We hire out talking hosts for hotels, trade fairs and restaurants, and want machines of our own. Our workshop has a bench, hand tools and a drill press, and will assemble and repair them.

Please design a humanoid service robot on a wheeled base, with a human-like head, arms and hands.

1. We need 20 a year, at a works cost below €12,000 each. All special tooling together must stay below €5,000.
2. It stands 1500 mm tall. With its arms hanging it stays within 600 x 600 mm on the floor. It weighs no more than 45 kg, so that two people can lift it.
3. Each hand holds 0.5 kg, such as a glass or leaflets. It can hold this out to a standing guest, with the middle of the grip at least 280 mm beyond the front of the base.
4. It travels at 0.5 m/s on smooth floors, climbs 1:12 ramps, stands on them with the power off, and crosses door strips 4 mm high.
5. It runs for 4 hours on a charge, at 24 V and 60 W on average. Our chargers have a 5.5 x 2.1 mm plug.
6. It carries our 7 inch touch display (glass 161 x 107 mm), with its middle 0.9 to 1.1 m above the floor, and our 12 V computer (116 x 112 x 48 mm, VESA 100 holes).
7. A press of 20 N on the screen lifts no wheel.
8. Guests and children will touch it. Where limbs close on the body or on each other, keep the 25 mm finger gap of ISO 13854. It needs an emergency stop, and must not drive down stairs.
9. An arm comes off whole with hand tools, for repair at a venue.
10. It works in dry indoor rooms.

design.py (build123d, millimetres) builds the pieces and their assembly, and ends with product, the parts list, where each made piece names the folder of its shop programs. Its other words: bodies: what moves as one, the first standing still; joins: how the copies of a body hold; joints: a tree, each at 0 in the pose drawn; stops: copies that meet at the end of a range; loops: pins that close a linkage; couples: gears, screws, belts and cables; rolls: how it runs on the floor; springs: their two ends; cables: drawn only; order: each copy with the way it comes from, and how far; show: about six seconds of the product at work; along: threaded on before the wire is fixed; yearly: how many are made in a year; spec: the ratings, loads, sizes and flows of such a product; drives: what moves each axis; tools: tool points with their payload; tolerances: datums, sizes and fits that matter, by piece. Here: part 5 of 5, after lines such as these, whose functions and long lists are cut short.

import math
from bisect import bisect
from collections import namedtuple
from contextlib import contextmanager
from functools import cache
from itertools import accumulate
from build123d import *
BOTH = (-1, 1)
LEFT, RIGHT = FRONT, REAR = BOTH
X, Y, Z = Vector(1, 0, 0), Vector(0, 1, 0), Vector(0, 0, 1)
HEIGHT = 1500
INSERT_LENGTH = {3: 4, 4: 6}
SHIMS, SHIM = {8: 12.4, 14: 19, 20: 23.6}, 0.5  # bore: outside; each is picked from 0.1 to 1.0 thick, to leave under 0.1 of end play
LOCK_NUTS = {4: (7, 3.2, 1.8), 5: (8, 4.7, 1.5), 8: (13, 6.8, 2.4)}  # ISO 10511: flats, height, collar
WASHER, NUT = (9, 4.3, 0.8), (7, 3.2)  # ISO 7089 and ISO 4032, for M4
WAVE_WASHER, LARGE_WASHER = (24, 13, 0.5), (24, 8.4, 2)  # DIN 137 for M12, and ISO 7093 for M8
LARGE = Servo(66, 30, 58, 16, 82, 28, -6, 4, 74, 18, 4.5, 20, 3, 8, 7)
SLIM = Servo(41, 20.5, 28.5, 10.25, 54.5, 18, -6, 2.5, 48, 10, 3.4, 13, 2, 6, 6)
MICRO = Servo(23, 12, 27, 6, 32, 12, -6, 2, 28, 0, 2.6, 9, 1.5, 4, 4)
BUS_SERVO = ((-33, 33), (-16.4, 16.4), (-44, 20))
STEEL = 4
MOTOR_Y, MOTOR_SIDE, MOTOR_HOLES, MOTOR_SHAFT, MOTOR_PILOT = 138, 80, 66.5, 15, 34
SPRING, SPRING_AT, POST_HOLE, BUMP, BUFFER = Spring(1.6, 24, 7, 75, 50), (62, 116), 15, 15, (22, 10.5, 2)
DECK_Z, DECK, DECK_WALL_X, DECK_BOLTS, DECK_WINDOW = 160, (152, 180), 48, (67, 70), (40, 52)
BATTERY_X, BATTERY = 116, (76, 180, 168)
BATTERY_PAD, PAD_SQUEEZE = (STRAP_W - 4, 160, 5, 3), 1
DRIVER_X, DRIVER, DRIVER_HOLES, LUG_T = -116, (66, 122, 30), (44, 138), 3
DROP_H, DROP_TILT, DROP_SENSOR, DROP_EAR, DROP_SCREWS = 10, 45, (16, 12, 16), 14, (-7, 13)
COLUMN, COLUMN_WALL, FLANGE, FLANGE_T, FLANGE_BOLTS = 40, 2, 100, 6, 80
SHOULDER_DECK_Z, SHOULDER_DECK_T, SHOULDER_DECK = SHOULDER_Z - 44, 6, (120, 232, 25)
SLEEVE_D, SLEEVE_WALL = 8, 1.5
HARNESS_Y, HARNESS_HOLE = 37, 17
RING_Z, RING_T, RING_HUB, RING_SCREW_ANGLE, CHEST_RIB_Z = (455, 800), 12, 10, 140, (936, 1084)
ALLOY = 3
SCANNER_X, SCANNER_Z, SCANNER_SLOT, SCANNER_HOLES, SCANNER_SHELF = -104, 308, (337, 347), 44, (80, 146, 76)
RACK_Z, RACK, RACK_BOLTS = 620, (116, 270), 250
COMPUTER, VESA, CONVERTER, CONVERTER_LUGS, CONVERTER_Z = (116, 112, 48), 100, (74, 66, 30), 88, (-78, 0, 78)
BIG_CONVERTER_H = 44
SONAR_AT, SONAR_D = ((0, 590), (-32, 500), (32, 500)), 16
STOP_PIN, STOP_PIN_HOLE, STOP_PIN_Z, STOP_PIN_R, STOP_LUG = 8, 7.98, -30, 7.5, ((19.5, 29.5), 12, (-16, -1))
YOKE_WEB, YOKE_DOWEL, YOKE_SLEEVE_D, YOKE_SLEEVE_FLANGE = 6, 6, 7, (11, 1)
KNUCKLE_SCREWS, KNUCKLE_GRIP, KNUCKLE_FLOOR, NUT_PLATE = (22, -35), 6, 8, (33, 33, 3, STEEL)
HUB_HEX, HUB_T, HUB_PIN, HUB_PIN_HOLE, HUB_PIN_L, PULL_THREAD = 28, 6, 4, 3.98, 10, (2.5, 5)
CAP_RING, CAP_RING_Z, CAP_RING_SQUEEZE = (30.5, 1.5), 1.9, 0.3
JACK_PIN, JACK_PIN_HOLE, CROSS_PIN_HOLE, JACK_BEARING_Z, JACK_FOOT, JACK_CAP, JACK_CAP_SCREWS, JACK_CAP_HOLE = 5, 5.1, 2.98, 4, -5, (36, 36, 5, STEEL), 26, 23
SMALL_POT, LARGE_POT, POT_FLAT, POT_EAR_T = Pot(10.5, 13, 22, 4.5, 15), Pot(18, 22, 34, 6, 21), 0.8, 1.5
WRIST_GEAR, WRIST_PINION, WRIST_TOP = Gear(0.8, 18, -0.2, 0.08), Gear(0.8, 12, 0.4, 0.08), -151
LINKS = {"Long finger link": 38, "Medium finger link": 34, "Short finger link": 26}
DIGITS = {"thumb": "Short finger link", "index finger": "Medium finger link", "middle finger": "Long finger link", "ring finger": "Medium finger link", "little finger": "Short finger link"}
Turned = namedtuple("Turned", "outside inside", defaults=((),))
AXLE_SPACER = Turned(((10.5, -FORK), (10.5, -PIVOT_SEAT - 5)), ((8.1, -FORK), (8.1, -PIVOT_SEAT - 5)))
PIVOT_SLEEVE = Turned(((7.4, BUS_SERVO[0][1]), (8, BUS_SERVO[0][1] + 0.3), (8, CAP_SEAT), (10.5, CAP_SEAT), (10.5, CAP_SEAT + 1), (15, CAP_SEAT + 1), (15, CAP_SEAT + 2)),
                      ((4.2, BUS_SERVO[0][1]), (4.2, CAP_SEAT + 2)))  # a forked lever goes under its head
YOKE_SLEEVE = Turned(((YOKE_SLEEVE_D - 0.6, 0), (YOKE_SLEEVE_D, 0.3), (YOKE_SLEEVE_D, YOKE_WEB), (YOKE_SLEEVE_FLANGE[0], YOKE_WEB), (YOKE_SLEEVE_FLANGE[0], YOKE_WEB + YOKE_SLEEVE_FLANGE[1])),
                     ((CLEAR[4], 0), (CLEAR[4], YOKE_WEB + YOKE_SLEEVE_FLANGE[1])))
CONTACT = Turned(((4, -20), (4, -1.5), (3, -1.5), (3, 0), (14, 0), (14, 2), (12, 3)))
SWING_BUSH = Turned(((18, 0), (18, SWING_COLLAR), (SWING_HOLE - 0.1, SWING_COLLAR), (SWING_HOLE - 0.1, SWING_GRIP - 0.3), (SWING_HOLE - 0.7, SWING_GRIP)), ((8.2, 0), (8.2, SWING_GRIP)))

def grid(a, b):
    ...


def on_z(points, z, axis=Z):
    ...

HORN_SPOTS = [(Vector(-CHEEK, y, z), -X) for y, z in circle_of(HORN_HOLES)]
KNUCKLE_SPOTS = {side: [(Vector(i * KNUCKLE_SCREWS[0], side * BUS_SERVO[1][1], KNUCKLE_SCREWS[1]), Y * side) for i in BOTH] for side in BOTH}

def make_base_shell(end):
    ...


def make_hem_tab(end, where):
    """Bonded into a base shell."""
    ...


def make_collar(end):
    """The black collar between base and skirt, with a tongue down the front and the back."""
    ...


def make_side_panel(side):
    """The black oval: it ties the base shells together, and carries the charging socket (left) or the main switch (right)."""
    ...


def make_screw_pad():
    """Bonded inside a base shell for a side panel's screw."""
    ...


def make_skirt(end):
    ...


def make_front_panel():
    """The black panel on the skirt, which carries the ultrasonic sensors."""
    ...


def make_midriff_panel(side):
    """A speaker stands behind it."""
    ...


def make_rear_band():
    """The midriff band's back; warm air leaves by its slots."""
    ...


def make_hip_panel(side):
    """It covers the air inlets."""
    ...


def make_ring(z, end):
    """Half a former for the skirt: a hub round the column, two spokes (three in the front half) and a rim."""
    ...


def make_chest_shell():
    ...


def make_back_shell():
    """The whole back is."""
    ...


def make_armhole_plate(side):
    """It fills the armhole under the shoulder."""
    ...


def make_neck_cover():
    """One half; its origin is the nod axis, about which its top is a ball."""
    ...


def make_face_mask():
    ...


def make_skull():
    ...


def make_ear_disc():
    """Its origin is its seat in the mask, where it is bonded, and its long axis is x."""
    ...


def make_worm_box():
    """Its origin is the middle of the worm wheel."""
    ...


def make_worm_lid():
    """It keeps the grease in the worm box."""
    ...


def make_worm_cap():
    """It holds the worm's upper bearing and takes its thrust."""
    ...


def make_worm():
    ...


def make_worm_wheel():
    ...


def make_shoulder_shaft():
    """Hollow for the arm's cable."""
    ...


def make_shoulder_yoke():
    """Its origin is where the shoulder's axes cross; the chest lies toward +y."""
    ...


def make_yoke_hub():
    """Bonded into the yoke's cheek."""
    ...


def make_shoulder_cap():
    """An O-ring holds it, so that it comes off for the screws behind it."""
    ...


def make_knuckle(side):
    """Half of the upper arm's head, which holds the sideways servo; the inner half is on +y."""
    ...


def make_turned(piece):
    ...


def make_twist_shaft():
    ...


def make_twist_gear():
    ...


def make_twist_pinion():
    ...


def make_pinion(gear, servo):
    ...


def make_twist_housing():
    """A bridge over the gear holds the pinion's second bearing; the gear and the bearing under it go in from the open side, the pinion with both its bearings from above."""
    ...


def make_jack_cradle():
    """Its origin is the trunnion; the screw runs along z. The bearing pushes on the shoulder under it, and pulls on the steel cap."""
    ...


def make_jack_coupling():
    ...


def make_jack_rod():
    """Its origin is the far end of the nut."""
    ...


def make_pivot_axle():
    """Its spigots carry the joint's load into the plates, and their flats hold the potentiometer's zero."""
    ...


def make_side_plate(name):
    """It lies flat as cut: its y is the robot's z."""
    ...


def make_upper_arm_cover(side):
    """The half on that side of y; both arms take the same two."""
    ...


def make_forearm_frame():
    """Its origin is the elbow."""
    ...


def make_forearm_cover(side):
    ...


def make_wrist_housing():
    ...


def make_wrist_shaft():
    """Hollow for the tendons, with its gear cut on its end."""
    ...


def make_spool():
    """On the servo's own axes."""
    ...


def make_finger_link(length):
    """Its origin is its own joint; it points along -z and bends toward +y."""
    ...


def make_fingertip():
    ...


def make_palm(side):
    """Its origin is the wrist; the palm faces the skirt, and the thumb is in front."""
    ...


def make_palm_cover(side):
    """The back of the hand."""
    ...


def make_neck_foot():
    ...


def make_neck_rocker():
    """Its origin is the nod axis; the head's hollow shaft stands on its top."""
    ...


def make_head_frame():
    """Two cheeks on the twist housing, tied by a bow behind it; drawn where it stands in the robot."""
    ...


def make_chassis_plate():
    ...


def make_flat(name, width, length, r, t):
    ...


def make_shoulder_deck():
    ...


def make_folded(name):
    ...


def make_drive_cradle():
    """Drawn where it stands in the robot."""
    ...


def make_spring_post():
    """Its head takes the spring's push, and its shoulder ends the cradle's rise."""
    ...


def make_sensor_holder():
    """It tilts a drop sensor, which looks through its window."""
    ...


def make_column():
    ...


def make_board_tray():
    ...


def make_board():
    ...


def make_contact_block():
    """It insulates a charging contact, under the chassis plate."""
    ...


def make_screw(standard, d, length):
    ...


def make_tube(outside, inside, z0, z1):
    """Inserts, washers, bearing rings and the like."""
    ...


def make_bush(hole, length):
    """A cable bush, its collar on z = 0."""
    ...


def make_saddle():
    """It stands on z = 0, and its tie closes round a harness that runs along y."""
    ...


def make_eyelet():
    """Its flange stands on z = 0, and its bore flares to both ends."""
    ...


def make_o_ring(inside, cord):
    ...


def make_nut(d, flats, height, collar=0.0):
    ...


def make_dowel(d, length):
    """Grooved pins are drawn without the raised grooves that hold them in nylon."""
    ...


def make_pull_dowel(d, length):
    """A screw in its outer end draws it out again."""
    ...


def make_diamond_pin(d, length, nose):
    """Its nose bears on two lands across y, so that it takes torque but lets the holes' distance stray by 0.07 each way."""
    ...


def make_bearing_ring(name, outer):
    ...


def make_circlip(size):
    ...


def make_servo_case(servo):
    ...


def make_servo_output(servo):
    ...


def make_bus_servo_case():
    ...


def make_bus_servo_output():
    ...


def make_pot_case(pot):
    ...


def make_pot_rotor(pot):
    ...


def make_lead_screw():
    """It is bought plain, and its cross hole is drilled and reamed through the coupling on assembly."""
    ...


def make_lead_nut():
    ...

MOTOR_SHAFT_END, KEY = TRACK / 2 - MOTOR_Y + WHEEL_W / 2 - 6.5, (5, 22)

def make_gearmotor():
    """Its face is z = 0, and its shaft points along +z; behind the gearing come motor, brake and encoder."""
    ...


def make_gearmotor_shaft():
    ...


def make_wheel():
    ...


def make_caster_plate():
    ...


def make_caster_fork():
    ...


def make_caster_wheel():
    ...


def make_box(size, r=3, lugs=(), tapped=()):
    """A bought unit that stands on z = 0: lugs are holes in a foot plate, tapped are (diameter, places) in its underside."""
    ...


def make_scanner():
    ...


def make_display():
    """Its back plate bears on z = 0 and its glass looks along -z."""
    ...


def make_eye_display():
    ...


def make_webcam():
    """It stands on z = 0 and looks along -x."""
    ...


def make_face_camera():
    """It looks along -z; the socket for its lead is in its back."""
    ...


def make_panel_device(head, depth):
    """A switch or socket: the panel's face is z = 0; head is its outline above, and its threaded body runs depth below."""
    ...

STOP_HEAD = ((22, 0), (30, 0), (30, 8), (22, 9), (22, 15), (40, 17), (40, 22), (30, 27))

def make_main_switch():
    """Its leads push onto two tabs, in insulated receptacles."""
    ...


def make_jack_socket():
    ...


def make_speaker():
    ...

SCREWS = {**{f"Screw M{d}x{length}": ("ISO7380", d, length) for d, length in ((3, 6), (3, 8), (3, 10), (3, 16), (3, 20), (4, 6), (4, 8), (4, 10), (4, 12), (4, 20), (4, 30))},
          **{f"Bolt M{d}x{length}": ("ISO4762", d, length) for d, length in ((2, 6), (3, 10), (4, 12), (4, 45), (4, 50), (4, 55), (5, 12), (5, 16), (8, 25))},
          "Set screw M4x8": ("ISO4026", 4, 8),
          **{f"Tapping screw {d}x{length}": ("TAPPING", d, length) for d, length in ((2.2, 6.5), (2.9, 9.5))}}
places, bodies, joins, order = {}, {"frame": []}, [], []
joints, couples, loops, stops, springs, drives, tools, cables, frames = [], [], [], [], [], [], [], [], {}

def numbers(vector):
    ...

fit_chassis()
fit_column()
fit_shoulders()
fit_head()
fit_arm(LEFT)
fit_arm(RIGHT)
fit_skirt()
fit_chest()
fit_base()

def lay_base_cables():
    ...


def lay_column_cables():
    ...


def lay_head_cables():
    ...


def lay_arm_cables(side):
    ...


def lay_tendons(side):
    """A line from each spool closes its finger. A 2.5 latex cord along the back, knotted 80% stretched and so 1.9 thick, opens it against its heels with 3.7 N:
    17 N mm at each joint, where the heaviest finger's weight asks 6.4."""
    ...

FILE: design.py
# Supply rails; a servo's current is taken as torque x no-load speed / volts / 0.7
#   24 V, 22 A with every drive at its rated torque, 39 A for seconds: battery, 25 A fuse and main switch, on 4 mm2 and XT60 plugs. The charger reaches the battery through a diode and a 3 A fuse.
#   24 V drives: through two 30 A relays in series, each on a break contact of its own in the stop button; fused 15 A to the wheel driver, 15 A to the 7.4 V converter (1.5 mm2 each) and 10 A to the 12 V one.
#     Also fused 1 A to the two wheel brakes (0.2 A each), which a transistor on the power board switches.
#   12 V, 4 A: fused 5 A to its own converter and the computer, which feeds the display, both cameras, the scanner, the microphone and the speakers; the stop button leaves it on.
#   12 V, 15 A: converter, 1.5 mm2, servo board; fused 10 A to each sideways servo (3.1 A rated, 7.7 peak).
#   7.4 V, 40 A (25 A rated): converter, 6 mm2, servo board. Fused 10 A each: twist (3.5 A rated, 9.3 peak), elbow and hand (4.4, 13), head turn (3.5, 9.3), nod (1.9, 5.8); 5 A each: shoulder forward (1.9, 3.7).
#     The controller shares out the servos' torque limits so that their sum stays within the converter's 40 A.
#   5 V, 1 A: a regulator on each board, to its controller, the drop and ultrasonic sensors, and the eyes.
# Stop: the button at once works the wheel driver's brake input, and 0.4 s later both relays fall off. The wheels' brakes then close by their springs, as on any loss of power: 10 N m, against 3.3 on a 1:12 ramp.
#   Released, the button starts nothing: on the operator's word the controller tries each relay alone for a welded contact, and then closes them. The precharge resistor has a relay of its own,
#   The driver ramps the wheels at 0.5 m/s2, and keeps to 0.5 m/s forward and 0.2 m/s in reverse; a castor would lift at 1.9 m/s2.
#   A drop sensor that loses the floor doesn't wait for the ramp: the controller cuts the wheels' torque and shuts their brakes at once. Within 1 m of a mapped drop, and off its map, it keeps to 0.25 m/s.
#   It stops a bent forearm 25 mm short of the skirt and of the other arm.
# Motors and sensors
#   Wheel motors and encoders: one cable each to the wheel driver, which the power board's controller commands over the driver data lead. Wheel brakes: one lead each to the power board.
#   Shoulder forward servos: one bus lead each from the servo board; each reads its joint's potentiometer by a lead of its own.
#   Each arm: three leads through the hollow shoulder shaft, to the sideways servo, the twist servo, and the elbow servo (with its potentiometer); the last runs on, in 0.75 and 0.5 mm2, to the six servos of the hand.
#   Head: one lead each to the nod servo (with its potentiometer) and the turn servo. The eyes' and both cameras' leads end at these units in 4-pin plugs, 6.8 x 3.2, which pass the turn shaft and the pedestal.
#   Both controllers hang on the computer by USB. There is no fan.
#   A tie grips each moving harness under the shoulder deck; the ties that lace the other leads to the column, and the plugs' own bodies, are left out
lay_base_cables()
lay_column_cables()
lay_head_cables()
for side in BOTH:
    lay_arm_cables(side)
    lay_tendons(side)


WHITE, BLACK, RAW, POWDER = "#f1f1ec paint", "#101011 paint", "#e9e8e2 plastic", "dark grey paint"
NYLON, MILD, DURAL, TURNING = "PA12", "mild steel S235", "aluminium 6061-T6", "free-cutting steel 11SMnPb30"
GEARMOTOR = "brushless DC motor 24 V 60 W geared 50:1, 7.6 N m rated at 60 rpm, with encoder and spring-applied brake 0.1 N m"
CASTER = "swivel castor 50 mm, 50 kg"
LARGE_SERVO = "large bus servo 7.4 V, 4.5 N m peak, 120 rpm, metal gears, multi-turn on an outside potentiometer"
BUS_DRIVE = "bus servo 12 V, 17.7 N m peak, 35 rpm, metal gears, with encoder"
SLIM_SERVO = "slim bus servo 7.4 V, 4.7 N m peak, 115 rpm, metal gears, multi-turn, with encoder and an input for an outside potentiometer"
MICRO_SERVO = "micro bus servo 7.4 V, 0.6 N m peak, 100 rpm, metal gears, multi-turn, with encoder"
PITCH = {2: 0.4, 2.5: 0.45, 3: 0.5, 4: 0.7, 5: 0.8, 8: 1.25}
PANEL_THREAD = [{"male": True, "d": 22, "pitch": 1, "from": [0, 0, 0], "to": [0, 0, -14]}]


def made(folder, material, finish, **more):
    return {"folder": folder, "material": material, "finish": finish, **more}


def bought(name, **more):
    return {"bought": name, **more}


def tapped(d, spots, depth):
    return [{"male": False, "d": d, "pitch": PITCH[d], "from": numbers(point), "to": numbers(point - axis * depth)} for point, axis in spots]


PIN_THREAD = tapped(PULL_THREAD[0], on_z([(0, 0)], HUB_PIN_L), PULL_THREAD[1])

if __name__ == "__main__":
    assembly = Compound(children=[
        *[at * make_base_shell(FRONT) for at in places["Front base shell"]],  # Front base shell
        *[at * make_hem_tab(FRONT, "left") for at in places["Front left hem tab"]],  # Front left hem tab
        *[at * make_hem_tab(FRONT, "right") for at in places["Front right hem tab"]],  # Front right hem tab
        *[at * make_hem_tab(FRONT, "middle") for at in places["Front middle hem tab"]],  # Front middle hem tab
        *[at * make_collar(FRONT) for at in places["Front collar"]],  # Front collar
        *[at * make_skirt(FRONT) for at in places["Front skirt"]],  # Front skirt
        *[at * make_ring(RING_Z[0], FRONT) for at in places["Lower front ring"]],  # Lower front ring
        *[at * make_ring(RING_Z[1], FRONT) for at in places["Upper front ring"]],  # Upper front ring
        *[at * make_base_shell(REAR) for at in places["Rear base shell"]],  # Rear base shell
        *[at * make_hem_tab(REAR, "left") for at in places["Rear left hem tab"]],  # Rear left hem tab
        *[at * make_hem_tab(REAR, "right") for at in places["Rear right hem tab"]],  # Rear right hem tab
        *[at * make_hem_tab(REAR, "middle") for at in places["Rear middle hem tab"]],  # Rear middle hem tab
        *[at * make_collar(REAR) for at in places["Rear collar"]],  # Rear collar
        *[at * make_skirt(REAR) for at in places["Rear skirt"]],  # Rear skirt
        *[at * make_ring(RING_Z[0], REAR) for at in places["Lower rear ring"]],  # Lower rear ring
        *[at * make_ring(RING_Z[1], REAR) for at in places["Upper rear ring"]],  # Upper rear ring
        *[at * make_front_panel() for at in places["Front panel"]],  # Front panel
        *[at * make_rear_band() for at in places["Rear band"]],  # Rear band
        *[at * make_side_panel(LEFT) for at in places["Left side panel"]],  # Left side panel
        *[at * make_midriff_panel(LEFT) for at in places["Left midriff panel"]],  # Left midriff panel
        *[at * make_hip_panel(LEFT) for at in places["Left hip panel"]],  # Left hip panel
        *[at * make_armhole_plate(LEFT) for at in places["Left armhole plate"]],  # Left armhole plate
        *[at * make_upper_arm_cover(LEFT) for at in places["Left upper arm cover"]],  # Left upper arm cover
        *[at * make_forearm_cover(LEFT) for at in places["Left forearm cover"]],  # Left forearm cover
        *[at * make_palm(LEFT) for at in places["Left palm"]],  # Left palm
        *[at * make_palm_cover(LEFT) for at in places["Left palm cover"]],  # Left palm cover
        *[at * make_side_panel(RIGHT) for at in places["Right side panel"]],  # Right side panel
        *[at * make_midriff_panel(RIGHT) for at in places["Right midriff panel"]],  # Right midriff panel
        *[at * make_hip_panel(RIGHT) for at in places["Right hip panel"]],  # Right hip panel
        *[at * make_armhole_plate(RIGHT) for at in places["Right armhole plate"]],  # Right armhole plate
        *[at * make_upper_arm_cover(RIGHT) for at in places["Right upper arm cover"]],  # Right upper arm cover
        *[at * make_forearm_cover(RIGHT) for at in places["Right forearm cover"]],  # Right forearm cover
        *[at * make_palm(RIGHT) for at in places["Right palm"]],  # Right palm
        *[at * make_palm_cover(RIGHT) for at in places["Right palm cover"]],  # Right palm cover
        *[at * make_chest_shell() for at in places["Chest shell"]],  # Chest shell
        *[at * make_back_shell() for at in places["Back shell"]],  # Back shell
        *[at * make_neck_cover() for at in places["Neck cover"]],  # Neck cover
        *[at * make_face_mask() for at in places["Face mask"]],  # Face mask
        *[at * make_skull() for at in places["Skull"]],  # Skull
        *[at * make_shoulder_yoke() for at in places["Shoulder yoke"]],  # Shoulder yoke
        *[at * make_shoulder_cap() for at in places["Shoulder cap"]],  # Shoulder cap
        *[at * make_fingertip() for at in places["Fingertip"]],  # Fingertip
        *[at * make_ear_disc() for at in places["Ear disc"]],  # Ear disc
        *[at * make_knuckle(-1) for at in places["Outer knuckle"]],  # Outer knuckle
        *[at * make_knuckle(1) for at in places["Inner knuckle"]],  # Inner knuckle
        *[at * make_finger_link(LINKS["Long finger link"]) for at in places["Long finger link"]],  # Long finger link
        *[at * make_finger_link(LINKS["Medium finger link"]) for at in places["Medium finger link"]],  # Medium finger link
        *[at * make_finger_link(LINKS["Short finger link"]) for at in places["Short finger link"]],  # Short finger link
        *[at * make_worm_box() for at in places["Worm box"]],  # Worm box
        *[at * make_worm_cap() for at in places["Worm cap"]],  # Worm cap
        *[at * make_worm_lid() for at in places["Worm lid"]],  # Worm lid
        *[at * make_twist_housing() for at in places["Twist housing"]],  # Twist housing
        *[at * make_jack_cradle() for at in places["Jack cradle"]],  # Jack cradle
        *[at * make_forearm_frame() for at in places["Forearm frame"]],  # Forearm frame
        *[at * make_wrist_housing() for at in places["Wrist housing"]],  # Wrist housing
        *[at * make_spool() for at in places["Spool"]],  # Spool
        *[at * make_neck_foot() for at in places["Neck foot"]],  # Neck foot
        *[at * make_neck_rocker() for at in places["Neck rocker"]],  # Neck rocker
        *[at * make_head_frame() for at in places["Head frame"]],  # Head frame
        *[at * make_board_tray() for at in places["Board tray"]],  # Board tray
        *[at * make_contact_block() for at in places["Contact block"]],  # Contact block
        *[at * make_sensor_holder() for at in places["Sensor holder"]],  # Sensor holder
        *[at * make_screw_pad() for at in places["Screw pad"]],  # Screw pad
        *[at * make_chassis_plate() for at in places["Chassis plate"]],  # Chassis plate
        *[at * make_drive_cradle() for at in places["Drive cradle"]],  # Drive cradle
        *[at * make_folded("Swing bracket") for at in places["Swing bracket"]],  # Swing bracket
        *[at * make_turned(SWING_BUSH) for at in places["Swing bush"]],  # Swing bush
        *[at * make_spring_post() for at in places["Spring post"]],  # Spring post
        *[at * make_tube(SPRING.outer, SPRING.outer - 2 * SPRING.wire, 0, SPRING.fitted) for at in places["Drive spring"]],  # Drive spring
        *[at * make_folded("Deck wall") for at in places["Deck wall"]],  # Deck wall
        *[at * make_flat("Column deck", *DECK, 6, STEEL) for at in places["Column deck"]],  # Column deck
        *[at * make_folded("Caster bridge") for at in places["Caster bridge"]],  # Caster bridge
        *[at * make_folded("Battery strap") for at in places["Battery strap"]],  # Battery strap
        *[at * make_folded("Scanner shelf") for at in places["Scanner shelf"]],  # Scanner shelf
        *[at * make_column() for at in places["Column"]],  # Column
        *[at * make_flat("Column flange", FLANGE, FLANGE, 8, FLANGE_T) for at in places["Column flange"]],  # Column flange
        *[at * make_tube(SLEEVE_D, SLEEVE_D - 2 * SLEEVE_WALL, 0, COLUMN - COLUMN_WALL) for at in places["Column sleeve"]],  # Column sleeve
        *[at * make_flat("Battery pad", *BATTERY_PAD) for at in places["Battery pad"]],  # Battery pad
        *[at * make_shoulder_deck() for at in places["Shoulder deck"]],  # Shoulder deck
        *[at * make_flat("Computer rack", *RACK, 8, ALLOY) for at in places["Computer rack"]],  # Computer rack
        *[at * make_flat("Converter rack", *RACK, 8, ALLOY) for at in places["Converter rack"]],  # Converter rack
        *[at * make_side_plate("Arm plate") for at in places["Arm plate"]],  # Arm plate
        *[at * make_side_plate("Neck plate") for at in places["Neck plate"]],  # Neck plate
        *[at * make_flat("Nut plate", *NUT_PLATE) for at in places["Nut plate"]],  # Nut plate
        *[at * make_flat("Jack cap", *JACK_CAP) for at in places["Jack cap"]],  # Jack cap
        *[at * make_yoke_hub() for at in places["Yoke hub"]],  # Yoke hub
        *[at * make_worm() for at in places["Worm"]],  # Worm
        *[at * make_worm_wheel() for at in places["Worm wheel"]],  # Worm wheel
        *[at * make_shoulder_shaft() for at in places["Shoulder shaft"]],  # Shoulder shaft
        *[at * make_twist_shaft() for at in places["Twist shaft"]],  # Twist shaft
        *[at * make_wrist_shaft() for at in places["Wrist shaft"]],  # Wrist shaft
        *[at * make_jack_rod() for at in places["Jack rod"]],  # Jack rod
        *[at * make_twist_gear() for at in places["Twist gear"]],  # Twist gear
        *[at * make_twist_pinion() for at in places["Twist pinion"]],  # Twist pinion
        *[at * make_pinion(WRIST_PINION, MICRO) for at in places["Wrist pinion"]],  # Wrist pinion
        *[at * make_jack_coupling() for at in places["Jack coupling"]],  # Jack coupling

        *[at * make_pivot_axle() for at in places["Pivot axle"]],  # Pivot axle
        *[at * make_turned(AXLE_SPACER) for at in places["Axle spacer"]],  # Axle spacer
        *[at * make_turned(PIVOT_SLEEVE) for at in places["Pivot sleeve"]],  # Pivot sleeve
        *[at * make_turned(YOKE_SLEEVE) for at in places["Yoke sleeve"]],  # Yoke sleeve
        *[at * make_turned(CONTACT) for at in places["Charging contact"]],  # Charging contact
        *[at * make_board() for at in places["Power board"]],  # Power board
        *[at * make_board() for at in places["Servo board"]],  # Servo board
        *[at * make_gearmotor() for at in places["Wheel gearmotor"]],  # Wheel gearmotor
        *[at * make_gearmotor_shaft() for at in places["Wheel gearmotor shaft"]],  # Wheel gearmotor shaft
        *[at * make_wheel() for at in places["Drive wheel"]],  # Drive wheel
        *[at * make_tube(22, 5.5, 0, 2) for at in places["Wheel washer"]],  # Wheel washer
        *[at * make_tube(*BUFFER[:2], 0, BUFFER[2]) for at in places["Buffer"]],  # Buffer
        *[at * make_caster_plate() for at in places["Caster plate"]],  # Caster plate
        *[at * make_caster_fork() for at in places["Caster fork"]],  # Caster fork
        *[at * make_caster_wheel() for at in places["Caster wheel"]],  # Caster wheel
        *[at * make_servo_case(LARGE) for at in places["Large servo"]],  # Large servo
        *[at * make_servo_output(LARGE) for at in places["Large servo output"]],  # Large servo output
        *[at * make_bus_servo_case() for at in places["Bus servo"]],  # Bus servo
        *[at * make_bus_servo_output() for at in places["Bus servo output"]],  # Bus servo output
        *[at * make_servo_case(SLIM) for at in places["Slim servo"]],  # Slim servo
        *[at * make_servo_output(SLIM) for at in places["Slim servo output"]],  # Slim servo output
        *[at * make_servo_case(MICRO) for at in places["Micro servo"]],  # Micro servo
        *[at * make_servo_output(MICRO) for at in places["Micro servo output"]],  # Micro servo output
        *[at * make_pot_case(LARGE_POT) for at in places["Large potentiometer"]],  # Large potentiometer
        *[at * make_pot_rotor(LARGE_POT) for at in places["Large potentiometer rotor"]],  # Large potentiometer rotor
        *[at * make_pot_case(SMALL_POT) for at in places["Small potentiometer"]],  # Small potentiometer
        *[at * make_pot_rotor(SMALL_POT) for at in places["Small potentiometer rotor"]],  # Small potentiometer rotor
        *[at * make_lead_screw() for at in places["Lead screw"]],  # Lead screw
        *[at * make_lead_nut() for at in places["Lead screw nut"]],  # Lead screw nut
        *[at * make_box(BATTERY, 5) for at in places["Battery"]],  # Battery
        *[at * make_box(DRIVER, 3, (4, tuple(grid(*DRIVER_HOLES)))) for at in places["Motor driver"]],  # Motor driver
        *[at * make_box(CONVERTER, 4, (4, tuple(grid(CONVERTER_LUGS, 0)[::2]))) for at in places["Converter 12 V"]],  # Converter 12 V
        *[at * make_box((*CONVERTER[:2], BIG_CONVERTER_H), 4, (4, tuple(grid(CONVERTER_LUGS, 0)[::2]))) for at in places["Converter 7.4 V"]],  # Converter 7.4 V
        *[at * make_box(COMPUTER, 10, (), (4, tuple(grid(VESA, VESA)))) for at in places["Computer"]],  # Computer
        *[at * make_scanner() for at in places["Laser scanner"]],  # Laser scanner
        *[at * make_box(DROP_SENSOR, 1.5, (3, ((DROP_EAR, 0),))) for at in places["Drop sensor"]],  # Drop sensor
        *[at * make_turned(Turned(((SONAR_D, -16), (SONAR_D, 2)))) for at in places["Ultrasonic sensor"]],  # Ultrasonic sensor
        *[at * make_speaker() for at in places["Speaker"]],  # Speaker
        *[at * make_display() for at in places["Chest display"]],  # Chest display
        *[at * make_webcam() for at in places["Chest camera"]],  # Chest camera
        *[at * make_face_camera() for at in places["Face camera"]],  # Face camera
        *[at * make_turned(Turned(((10, 0), (10, 6)))) for at in places["Microphone"]],  # Microphone
        *[at * make_eye_display() for at in places["Eye display"]],  # Eye display
        *[at * make_panel_device(STOP_HEAD, 38) for at in places["Emergency stop button"]],  # Emergency stop button
        *[at * make_main_switch() for at in places["Main switch"]],  # Main switch
        *[at * make_tube(29, 22, 0, 5) for at in places["Ring nut M22"]],  # Ring nut M22
        *[at * make_bush(HARNESS_HOLE, SHOULDER_DECK_T + FLANGE_T) for at in places["Long cable bush"]],  # Long cable bush
        *[at * make_bush(HARNESS_HOLE, STEEL) for at in places["Short cable bush"]],  # Short cable bush
        *[at * make_jack_socket() for at in places["Charging socket"]],  # Charging socket
        *[at * make_circlip(12) for at in places["Circlip 12"]],  # Circlip 12
        *[at * make_circlip(14) for at in places["Circlip 14"]],  # Circlip 14
        *[at * make_circlip(20) for at in places["Circlip 20"]],  # Circlip 20
        *[at * make_tube(SHIMS[8], 8 + 0.05, 0, SHIM) for at in places["Shim 8"]],  # Shim 8
        *[at * make_tube(SHIMS[14], 14 + 0.05, 0, SHIM) for at in places["Shim 14"]],  # Shim 14
        *[at * make_tube(SHIMS[20], 20 + 0.05, 0, SHIM) for at in places["Shim 20"]],  # Shim 20
        *[at * make_bearing_ring("608", False) for at in places["Bearing 608 inner ring"]],  # Bearing 608 inner ring
        *[at * make_bearing_ring("608", True) for at in places["Bearing 608 outer ring"]],  # Bearing 608 outer ring
        *[at * make_bearing_ring("688", False) for at in places["Bearing 688 inner ring"]],  # Bearing 688 inner ring
        *[at * make_bearing_ring("688", True) for at in places["Bearing 688 outer ring"]],  # Bearing 688 outer ring
        *[at * make_bearing_ring("695", False) for at in places["Bearing 695 inner ring"]],  # Bearing 695 inner ring
        *[at * make_bearing_ring("695", True) for at in places["Bearing 695 outer ring"]],  # Bearing 695 outer ring
        *[at * make_bearing_ring("6001", False) for at in places["Bearing 6001 inner ring"]],  # Bearing 6001 inner ring
        *[at * make_bearing_ring("6001", True) for at in places["Bearing 6001 outer ring"]],  # Bearing 6001 outer ring
        *[at * make_bearing_ring("6800", False) for at in places["Bearing 6800 inner ring"]],  # Bearing 6800 inner ring
        *[at * make_bearing_ring("6800", True) for at in places["Bearing 6800 outer ring"]],  # Bearing 6800 outer ring
        *[at * make_bearing_ring("6801", False) for at in places["Bearing 6801 inner ring"]],  # Bearing 6801 inner ring
        *[at * make_bearing_ring("6801", True) for at in places["Bearing 6801 outer ring"]],  # Bearing 6801 outer ring
        *[at * make_bearing_ring("6803", False) for at in places["Bearing 6803 inner ring"]],  # Bearing 6803 inner ring
        *[at * make_bearing_ring("6803", True) for at in places["Bearing 6803 outer ring"]],  # Bearing 6803 outer ring
        *[at * make_bearing_ring("6804", False) for at in places["Bearing 6804 inner ring"]],  # Bearing 6804 inner ring
        *[at * make_bearing_ring("6804", True) for at in places["Bearing 6804 outer ring"]],  # Bearing 6804 outer ring
        *[at * make_bearing_ring("6805", False) for at in places["Bearing 6805 inner ring"]],  # Bearing 6805 inner ring
        *[at * make_bearing_ring("6805", True) for at in places["Bearing 6805 outer ring"]],  # Bearing 6805 outer ring
        *[at * make_pull_dowel(HUB_PIN, HUB_PIN_L) for at in places["Pull dowel 4x10"]],  # Pull dowel 4x10
        *[at * make_diamond_pin(HUB_PIN, HUB_PIN_L, HUB_PIN_L - HUB_T) for at in places["Diamond pin 4x10"]],  # Diamond pin 4x10
        *[at * make_dowel(3, 12) for at in places["Dowel 3x12"]],  # Dowel 3x12
        *[at * make_dowel(YOKE_DOWEL, 12) for at in places["Dowel 6x12"]],  # Dowel 6x12
        *[at * make_dowel(STOP_PIN, 20) for at in places["Dowel 8x20"]],  # Dowel 8x20
        *[at * make_dowel(3, 14) for at in places["Grooved pin 3x14"]],  # Grooved pin 3x14
        *[at * make_dowel(3, 30) for at in places["Grooved pin 3x30"]],  # Grooved pin 3x30
        *[at * make_dowel(3, 70) for at in places["Grooved pin 3x70"]],  # Grooved pin 3x70
        *[at * make_dowel(5, 18) for at in places["Grooved pin 5x18"]],  # Grooved pin 5x18
        *[at * make_dowel(5, 40) for at in places["Grooved pin 5x40"]],  # Grooved pin 5x40
        *[at * make_o_ring(*CAP_RING) for at in places["O-ring"]],  # O-ring
        *[at * make_eyelet() for at in places["Line eyelet"]],  # Line eyelet
        *[at * make_saddle() for at in places["Cable saddle"]],  # Cable saddle
        *[at * make_tube(4, 3, -INSERT_LENGTH[3], 0) for at in places["Insert M3"]],  # Insert M3
        *[at * make_tube(5, 4, -INSERT_LENGTH[4], 0) for at in places["Insert M4"]],  # Insert M4
        *[at * make_tube(*WAVE_WASHER[:2], 0, WAVE_WASHER[2]) for at in places["Wave washer M12"]],  # Wave washer M12
        *[at * make_tube(*LARGE_WASHER[:2], 0, LARGE_WASHER[2]) for at in places["Large washer M8"]],  # Large washer M8
        *[at * make_tube(*WASHER[:2], 0, WASHER[2]) for at in places["Washer M4"]],  # Washer M4
        *[at * make_nut(4, *NUT) for at in places["Nut M4"]],  # Nut M4
        *[at * make_nut(8, 13, 4) for at in places["Thin nut M8"]],  # Thin nut M8
        *[at * make_nut(4, *LOCK_NUTS[4]) for at in places["Lock nut M4"]],  # Lock nut M4
        *[at * make_nut(5, *LOCK_NUTS[5]) for at in places["Lock nut M5"]],  # Lock nut M5
        *[at * make_nut(8, *LOCK_NUTS[8]) for at in places["Lock nut M8"]],  # Lock nut M8
        *[at * make_screw(*SCREWS["Screw M3x6"]) for at in places["Screw M3x6"]],  # Screw M3x6
        *[at * make_screw(*SCREWS["Screw M3x8"]) for at in places["Screw M3x8"]],  # Screw M3x8
        *[at * make_screw(*SCREWS["Screw M3x10"]) for at in places["Screw M3x10"]],  # Screw M3x10
        *[at * make_screw(*SCREWS["Screw M3x16"]) for at in places["Screw M3x16"]],  # Screw M3x16
        *[at * make_screw(*SCREWS["Screw M3x20"]) for at in places["Screw M3x20"]],  # Screw M3x20
        *[at * make_screw(*SCREWS["Screw M4x6"]) for at in places["Screw M4x6"]],  # Screw M4x6
        *[at * make_screw(*SCREWS["Screw M4x8"]) for at in places["Screw M4x8"]],  # Screw M4x8
        *[at * make_screw(*SCREWS["Screw M4x10"]) for at in places["Screw M4x10"]],  # Screw M4x10
        *[at * make_screw(*SCREWS["Screw M4x12"]) for at in places["Screw M4x12"]],  # Screw M4x12
        *[at * make_screw(*SCREWS["Screw M4x20"]) for at in places["Screw M4x20"]],  # Screw M4x20
        *[at * make_screw(*SCREWS["Screw M4x30"]) for at in places["Screw M4x30"]],  # Screw M4x30
        *[at * make_screw(*SCREWS["Bolt M2x6"]) for at in places["Bolt M2x6"]],  # Bolt M2x6
        *[at * make_screw(*SCREWS["Bolt M3x10"]) for at in places["Bolt M3x10"]],  # Bolt M3x10
        *[at * make_screw(*SCREWS["Bolt M4x12"]) for at in places["Bolt M4x12"]],  # Bolt M4x12
        *[at * make_screw(*SCREWS["Bolt M4x45"]) for at in places["Bolt M4x45"]],  # Bolt M4x45
        *[at * make_screw(*SCREWS["Bolt M4x50"]) for at in places["Bolt M4x50"]],  # Bolt M4x50
        *[at * make_screw(*SCREWS["Bolt M4x55"]) for at in places["Bolt M4x55"]],  # Bolt M4x55
        *[at * make_screw(*SCREWS["Bolt M5x12"]) for at in places["Bolt M5x12"]],  # Bolt M5x12
        *[at * make_screw(*SCREWS["Bolt M5x16"]) for at in places["Bolt M5x16"]],  # Bolt M5x16
        *[at * make_screw(*SCREWS["Bolt M8x25"]) for at in places["Bolt M8x25"]],  # Bolt M8x25
        *[at * make_screw(*SCREWS["Set screw M4x8"]) for at in places["Set screw M4x8"]],  # Set screw M4x8
        *[at * make_screw(*SCREWS["Tapping screw 2.2x6.5"]) for at in places["Tapping screw 2.2x6.5"]],  # Tapping screw 2.2x6.5
        *[at * make_screw(*SCREWS["Tapping screw 2.9x9.5"]) for at in places["Tapping screw 2.9x9.5"]],  # Tapping screw 2.9x9.5
    ])

product = {
    "name": "Humanoid service robot on a wheeled base",
    "yearly": 20,
    "pieces": {
        "Front base shell": made("front_base_shell", "ABS", WHITE),
        "Front left hem tab": made("front_left_hem_tab", NYLON, RAW),
        "Front right hem tab": made("front_right_hem_tab", NYLON, RAW),
        "Front middle hem tab": made("front_middle_hem_tab", NYLON, RAW),
        "Front collar": made("front_collar", NYLON, BLACK),
        "Front skirt": made("front_skirt", "ABS", WHITE),
        "Lower front ring": made("lower_front_ring", NYLON, RAW),
        "Upper front ring": made("upper_front_ring", NYLON, RAW),
        "Rear base shell": made("rear_base_shell", "ABS", WHITE),
        "Rear left hem tab": made("rear_left_hem_tab", NYLON, RAW),
        "Rear right hem tab": made("rear_right_hem_tab", NYLON, RAW),
        "Rear middle hem tab": made("rear_middle_hem_tab", NYLON, RAW),
        "Rear collar": made("rear_collar", NYLON, BLACK),
        "Rear skirt": made("rear_skirt", "ABS", WHITE),
        "Lower rear ring": made("lower_rear_ring", NYLON, RAW),
        "Upper rear ring": made("upper_rear_ring", NYLON, RAW),
        "Front panel": made("front_panel", NYLON, BLACK),
        "Rear band": made("rear_band", NYLON, BLACK),
        "Left side panel": made("left_side_panel", NYLON, BLACK),
        "Left midriff panel": made("left_midriff_panel", NYLON, BLACK),
        "Left hip panel": made("left_hip_panel", NYLON, BLACK),
        "Left armhole plate": made("left_armhole_plate", NYLON, WHITE),
        "Left upper arm cover": made("left_upper_arm_cover", NYLON, WHITE),
        "Left forearm cover": made("left_forearm_cover", NYLON, WHITE),
        "Left palm": made("left_palm", NYLON, WHITE),
        "Left palm cover": made("left_palm_cover", NYLON, WHITE),
        "Right side panel": made("right_side_panel", NYLON, BLACK),
        "Right midriff panel": made("right_midriff_panel", NYLON, BLACK),
        "Right hip panel": made("right_hip_panel", NYLON, BLACK),
        "Right armhole plate": made("right_armhole_plate", NYLON, WHITE),
        "Right upper arm cover": made("right_upper_arm_cover", NYLON, WHITE),
        "Right forearm cover": made("right_forearm_cover", NYLON, WHITE),
        "Right palm": made("right_palm", NYLON, WHITE),
        "Right palm cover": made("right_palm_cover", NYLON, WHITE),
        "Chest shell": made("chest_shell", NYLON, WHITE),
        "Back shell": made("back_shell", NYLON, WHITE),
        "Neck cover": made("neck_cover", NYLON, WHITE),
        "Face mask": made("face_mask", NYLON, WHITE),
        "Skull": made("skull", NYLON, WHITE),
        "Shoulder yoke": made("shoulder_yoke", NYLON, WHITE),
        "Shoulder cap": made("shoulder_cap", NYLON, WHITE),
        "Fingertip": made("fingertip", NYLON, WHITE),
        "Ear disc": made("ear_disc", NYLON, BLACK),
        "Outer knuckle": made("outer_knuckle", NYLON, WHITE),
        "Inner knuckle": made("inner_knuckle", NYLON, WHITE),
        "Long finger link": made("long_finger_link", NYLON, WHITE),
        "Medium finger link": made("medium_finger_link", NYLON, WHITE),
        "Short finger link": made("short_finger_link", NYLON, WHITE),
        "Worm box": made("worm_box", NYLON, RAW),
        "Worm cap": made("worm_cap", NYLON, RAW),
        "Worm lid": made("worm_lid", NYLON, RAW),
        "Twist housing": made("twist_housing", NYLON, RAW),
        "Jack cradle": made("jack_cradle", NYLON, RAW),
        "Forearm frame": made("forearm_frame", NYLON, RAW),
        "Wrist housing": made("wrist_housing", NYLON, RAW),
        "Spool": made("spool", DURAL, "aluminium"),
        "Neck foot": made("neck_foot", NYLON, RAW),
        "Neck rocker": made("neck_rocker", NYLON, RAW),
        "Head frame": made("head_frame", NYLON, RAW),
        "Board tray": made("board_tray", NYLON, RAW),
        "Contact block": made("contact_block", NYLON, RAW),
        "Sensor holder": made("sensor_holder", NYLON, RAW),
        "Screw pad": made("screw_pad", NYLON, RAW),
        "Chassis plate": made("chassis_plate", MILD, POWDER),
        "Drive cradle": made("drive_cradle", MILD, POWDER),
        "Swing bracket": made("swing_bracket", MILD, POWDER),
        "Swing bush": made("swing_bush", "phosphor bronze", "bronze"),
        "Spring post": made("spring_post", DURAL, "aluminium"),
        "Drive spring": made("drive_spring", "spring steel", "steel"),
        "Deck wall": made("deck_wall", MILD, POWDER),
        "Column deck": made("column_deck", MILD, POWDER),
        "Caster bridge": made("caster_bridge", MILD, POWDER),
        "Battery strap": made("battery_strap", MILD, POWDER),
        "Scanner shelf": made("scanner_shelf", MILD, POWDER),
        "Column": made("column", MILD, POWDER),
        "Column flange": made("column_flange", MILD, POWDER),
        "Column sleeve": made("column_sleeve", MILD, POWDER),
        "Battery pad": made("battery_pad", "foam", "black rubber"),
        "Shoulder deck": made("shoulder_deck", DURAL, "aluminium"),
        "Computer rack": made("computer_rack", DURAL, "aluminium"),
        "Converter rack": made("converter_rack", DURAL, "aluminium"),
        "Arm plate": made("arm_plate", DURAL, "aluminium"),
        "Neck plate": made("neck_plate", DURAL, "aluminium"),
        "Nut plate": made("nut_plate", MILD, "zinc steel"),
        "Jack cap": made("jack_cap", MILD, "zinc steel"),
        "Yoke hub": made("yoke_hub", DURAL, "aluminium"),
        "Worm": made("worm", "steel C45", "steel"),
        "Worm wheel": made("worm_wheel", "phosphor bronze", "bronze"),
        "Shoulder shaft": made("shoulder_shaft", "aluminium 7075-T6", "aluminium"),
        "Twist shaft": made("twist_shaft", "aluminium 7075-T6", "aluminium"),
        "Wrist shaft": made("wrist_shaft", "aluminium 7075-T6", "aluminium"),
        "Jack rod": made("jack_rod", DURAL, "aluminium"),
        "Twist gear": made("twist_gear", "steel C45", "steel"),
        "Twist pinion": made("twist_pinion", "alloy steel 42CrMo4", "steel"),
        "Wrist pinion": made("wrist_pinion", "brass C360", "brass"),
        "Jack coupling": made("jack_coupling", TURNING, "steel"),
        "Pivot axle": made("pivot_axle", TURNING, "steel"),
        "Axle spacer": made("axle_spacer", TURNING, "steel"),
        "Pivot sleeve": made("pivot_sleeve", TURNING, "steel"),
        "Yoke sleeve": made("yoke_sleeve", TURNING, "steel"),
        "Charging contact": made("charging_contact", "brass C360", "nickel"),
        "Power board": made("power_board", "FR4", "green plastic"),
        "Servo board": made("servo_board", "FR4", "green plastic"),
        "Wheel gearmotor": bought(GEARMOTOR, finish="dark grey paint", grams=2350, threads=tapped(5, on_z(grid(MOTOR_HOLES, MOTOR_HOLES), 0), 12)),
        "Wheel gearmotor shaft": bought(GEARMOTOR, finish="steel", grams=150, threads=tapped(5, on_z([(0, 0)], MOTOR_SHAFT_END), 14)),
        "Drive wheel": bought("drive wheel 200 x 36, rubber tyre on an aluminium hub, keyed bore 15", finish="black rubber", grams=950),
        "Wheel washer": bought("shaft end washer 22 x 5.5 x 2", finish="zinc steel", grams=6),
        "Buffer": bought("self-adhesive rubber washer 22 x 10.5 x 2", finish="black rubber", material="rubber", grams=0.7),
        "Caster plate": bought(CASTER, finish="zinc steel", grams=75),
        "Caster fork": bought(CASTER, finish="zinc steel", grams=90),
        "Caster wheel": bought(CASTER, finish="grey rubber", grams=45),
        "Large servo": bought(LARGE_SERVO, finish="black plastic", grams=195),
        "Large servo output": bought(LARGE_SERVO, finish="steel", grams=5),
        "Bus servo": bought(BUS_DRIVE, finish="black plastic", grams=432, threads=tapped(3, KNUCKLE_SPOTS[-1] + KNUCKLE_SPOTS[1], 6) + tapped(4, [(X * BUS_SERVO[0][1], X)], 10)),
        "Bus servo output": bought(BUS_DRIVE, finish="steel", grams=20, threads=tapped(3, HORN_SPOTS, 4.2)),
        "Slim servo": bought(SLIM_SERVO, finish="black plastic", grams=65),
        "Slim servo output": bought(SLIM_SERVO, finish="steel", grams=3),
        "Micro servo": bought(MICRO_SERVO, finish="black plastic", grams=19),
        "Micro servo output": bought(MICRO_SERVO, finish="steel", grams=1, threads=tapped(2, on_z([(0, 0)], MICRO.boss_h + MICRO.spline_h), 6)),
        "Large potentiometer": bought("hollow-shaft potentiometer 5 k, bore 18", finish="black plastic", grams=7),
        "Large potentiometer rotor": bought("hollow-shaft potentiometer 5 k, bore 18", finish="grey plastic", grams=1),
        "Small potentiometer": bought("hollow-shaft potentiometer 5 k, bore 10.5", finish="black plastic", grams=3),
        "Small potentiometer rotor": bought("hollow-shaft potentiometer 5 k, bore 10.5", finish="grey plastic", grams=0.5),
        "Lead screw": bought("lead screw Tr8x8, 64 long, with bronze flange nut", finish="steel", grams=21),
        "Lead screw nut": bought("lead screw Tr8x8, 64 long, with bronze flange nut", finish="bronze", grams=13),
        "Battery": bought("lithium iron phosphate battery 24 V 12 Ah, 30 A lasting, 60 A peak, with protection board and thermistor", finish="blue plastic", grams=3200),
        "Motor driver": bought("dual brushless motor driver 24 V, 2 x 10 A, with encoder inputs and a brake input", finish="aluminium", grams=380),
        "Converter 12 V": bought("step-down converter 24 V to 12 V 15 A, current-limited", finish="aluminium", grams=280),
        "Converter 7.4 V": bought("step-down converter 24 V to 7.4 V 40 A, current-limited", finish="aluminium", grams=420),
        "Computer": bought("mini computer 12 V 30 W with disk, Wi-Fi, radio button receiver and 2 x 3 W amplifier, VESA 100", finish="dark grey paint", grams=750, threads=tapped(4, on_z(grid(VESA, VESA), 0, -Z), 8)),
        "Laser scanner": bought("laser scanner 5 V 2 W, 12 m, USB", finish="black plastic", grams=190, threads=tapped(3, on_z(grid(SCANNER_HOLES, SCANNER_HOLES), 0, -Z), 8)),
        "Drop sensor": bought("infrared time-of-flight drop sensor 5 V", finish="black plastic", grams=6),
        "Ultrasonic sensor": bought("ultrasonic sensor 5 V, 16 mm, 3 m", finish="black plastic", grams=8),
        "Speaker": bought("speaker 43 mm, 4 ohm 3 W", finish="black plastic", grams=35),
        "Chest display": bought("7 inch touch display 1280 x 800, 161 x 107, 12 V 5 W", finish="#08090b plastic", grams=290),
        "Chest camera": bought("USB camera 5 V with M4 stud and 4-pin 1.25 mm socket", finish="black plastic", grams=70, threads=[{"male": True, "d": 4, "pitch": 0.7, "from": [0, 0, 0], "to": [0, 0, -5]}]),
        "Face camera": bought("USB camera module 5 V, 10 mm, 70 degrees, with 4-pin 1.25 mm socket", finish="black plastic", grams=4),
        "Microphone": bought("electret microphone 10 mm", finish="black plastic", grams=1),
        "Eye display": bought("OLED eye display 1.3 inch 5 V", finish="#08090b plastic", grams=6),
        "Emergency stop button": bought("emergency stop button 22 mm, latching, two break contacts, 24 V 3 A", finish="#c0281e plastic", grams=55, threads=PANEL_THREAD),
        "Main switch": bought("latching main switch 22 mm, 24 V 25 A", finish="black plastic", grams=35, threads=PANEL_THREAD),
        "Ring nut M22": bought("ring nut M22 x 1 for panel devices", finish="black plastic", grams=2, threads=[{"male": False, "d": 22, "pitch": 1, "from": [0, 0, 5], "to": [0, 0, 0]}]),
        "Short cable bush": bought("nylon cable bush 17 x 4", finish="black plastic", grams=0.5),
        "Long cable bush": bought("nylon cable bush 17 x 12", finish="black plastic", grams=1),
        "Charging socket": bought("JACK 5.5x2.1"),
        "Circlip 12": bought("circlip DIN 471 12", finish="blackened steel", material="spring steel", grams=0.5, flexible=True),
        "Circlip 14": bought("circlip DIN 471 14", finish="blackened steel", material="spring steel", grams=0.6, flexible=True),
        "Circlip 20": bought("circlip DIN 471 20", finish="blackened steel", material="spring steel", grams=1.3, flexible=True),
        "Shim 8": bought("shim ring 8 x 12.4, 0.1 to 1.0 thick", finish="steel", material="spring steel", grams=0.3),
        "Shim 14": bought("shim ring 14 x 19, 0.1 to 1.0 thick", finish="steel", material="spring steel", grams=0.5),
        "Shim 20": bought("shim ring 20 x 23.6, 0.1 to 1.0 thick", finish="steel", material="spring steel", grams=0.5),
        "Bearing 608 inner ring": bought("BEARING 608"),
        "Bearing 608 outer ring": bought("BEARING 608"),
        "Bearing 688 inner ring": bought("BEARING 688"),
        "Bearing 688 outer ring": bought("BEARING 688"),
        "Bearing 695 inner ring": bought("BEARING 695"),
        "Bearing 695 outer ring": bought("BEARING 695"),
        "Bearing 6001 inner ring": bought("BEARING 6001"),
        "Bearing 6001 outer ring": bought("BEARING 6001"),
        "Bearing 6800 inner ring": bought("BEARING 6800"),
        "Bearing 6800 outer ring": bought("BEARING 6800"),
        "Bearing 6801 inner ring": bought("BEARING 6801"),
        "Bearing 6801 outer ring": bought("BEARING 6801"),
        "Bearing 6803 inner ring": bought("BEARING 6803"),
        "Bearing 6803 outer ring": bought("BEARING 6803"),
        "Bearing 6804 inner ring": bought("BEARING 6804"),
        "Bearing 6804 outer ring": bought("BEARING 6804"),
        "Bearing 6805 inner ring": bought("BEARING 6805"),
        "Bearing 6805 outer ring": bought("BEARING 6805"),
        "Pull dowel 4x10": bought("dowel pin 4 m6 x 10 with M2.5 extraction thread, hardened, DIN 7979", finish="steel", material="bearing steel 100Cr6", grams=0.8, threads=PIN_THREAD),
        "Diamond pin 4x10": bought("diamond locating pin 4 m6 x 10 with M2.5 extraction thread, hardened", finish="steel", material="bearing steel 100Cr6", grams=0.7, threads=PIN_THREAD),
        "Dowel 3x12": bought("ISO2338 3x12"),
        "Dowel 6x12": bought("ISO2338 6x12"),
        "Dowel 8x20": bought("ISO2338 8x20"),
        "Grooved pin 3x14": bought("grooved pin 3 x 14, ISO 8745", finish="steel", material="free-cutting steel 11SMnPb30", grams=0.8),
        "Grooved pin 3x30": bought("grooved pin 3 x 30, ISO 8741", finish="steel", material="free-cutting steel 11SMnPb30", grams=1.7),
        "Grooved pin 3x70": bought("grooved pin 3 x 70, with grooves at one end", finish="steel", material="free-cutting steel 11SMnPb30", grams=3.9),
        "Grooved pin 5x18": bought("grooved pin 5 x 18, ISO 8741", finish="steel", material="free-cutting steel 11SMnPb30", grams=2.8),
        "Grooved pin 5x40": bought("grooved pin 5 x 40, ISO 8745", finish="steel", material="free-cutting steel 11SMnPb30", grams=6.2),
        "O-ring": bought("ORING 30.5x1.5"),
        "Line eyelet": bought("flanged ceramic line eyelet 6 x 3 x 5, polished", finish="white plastic", grams=0.4),
        "Cable saddle": bought("self-adhesive cable saddle with tie", finish="black plastic", grams=1),
        "Insert M3": bought("INSERT M3x4"),
        "Insert M4": bought("INSERT M4x6"),
        "Wave washer M12": bought("DIN137 M12"),
        "Large washer M8": bought("large washer 24 x 8.4 x 2, ISO 7093", finish="zinc steel", grams=6),
        "Washer M4": bought("ISO7089 M4"),
        "Nut M4": bought("ISO4032 M4"),
        "Thin nut M8": bought("ISO4035 M8x1"),
        "Lock nut M4": bought("ISO10511 M4"),
        "Lock nut M5": bought("ISO7040 M5"),
        "Lock nut M8": bought("ISO7040 M8"),
        **{name: bought(f"{standard} {'M' * (standard != 'TAPPING')}{d}x{length}") for name, (standard, d, length) in SCREWS.items()},
    },
    "bodies": bodies,
    "joins": joins,
    "joints": joints,
    "stops": stops,
    "springs": springs,
    "loops": loops,
    "couples": couples,
    "drives": drives,
    "tools": tools,
    "rolls": {"along": [-1, 0, 0], "wheels": [["left wheel", "Drive wheel-1"], ["right wheel", "Drive wheel-2"],
                                              *([name, bodies[name][0]] for name in bodies if name.endswith("caster wheel"))]},
    "cables": cables,
    "tolerances": {"together": [["Shoulder yoke", "Shoulder shaft"]]},
    "order": order,
    "show": [
        {"move": {"roll": 300, "head turn": 35}, "seconds": 1.5},
        {"move": {"neck nod": 15, "left shoulder forward": 35, "left shoulder sideways": 45, "left elbow": 75, "right shoulder forward": 35, "right elbow": 15, "right wrist": 70}, "seconds": 2.2},
        {"move": {"neck nod": -8, "head turn": -25, "left upper arm twist": 35, "left wrist": -60, "right upper arm twist": -15, "right shoulder sideways": 15,
                  **{f"right {digit} 1": -6 if digit == "thumb" else 22 for digit in DIGITS}}, "seconds": 1.2},
        {"move": {"neck nod": 0, "head turn": 0, "left upper arm twist": -25, "left wrist": 30, **{f"left {digit} 1": -8 if digit == "thumb" else 36 for digit in DIGITS}}, "seconds": 1.2},
    ],
    "spec": {"size": [None, None, HEIGHT], "grams": 40000, "volts": 24, "watts": 60, "run_hours": 4},
}
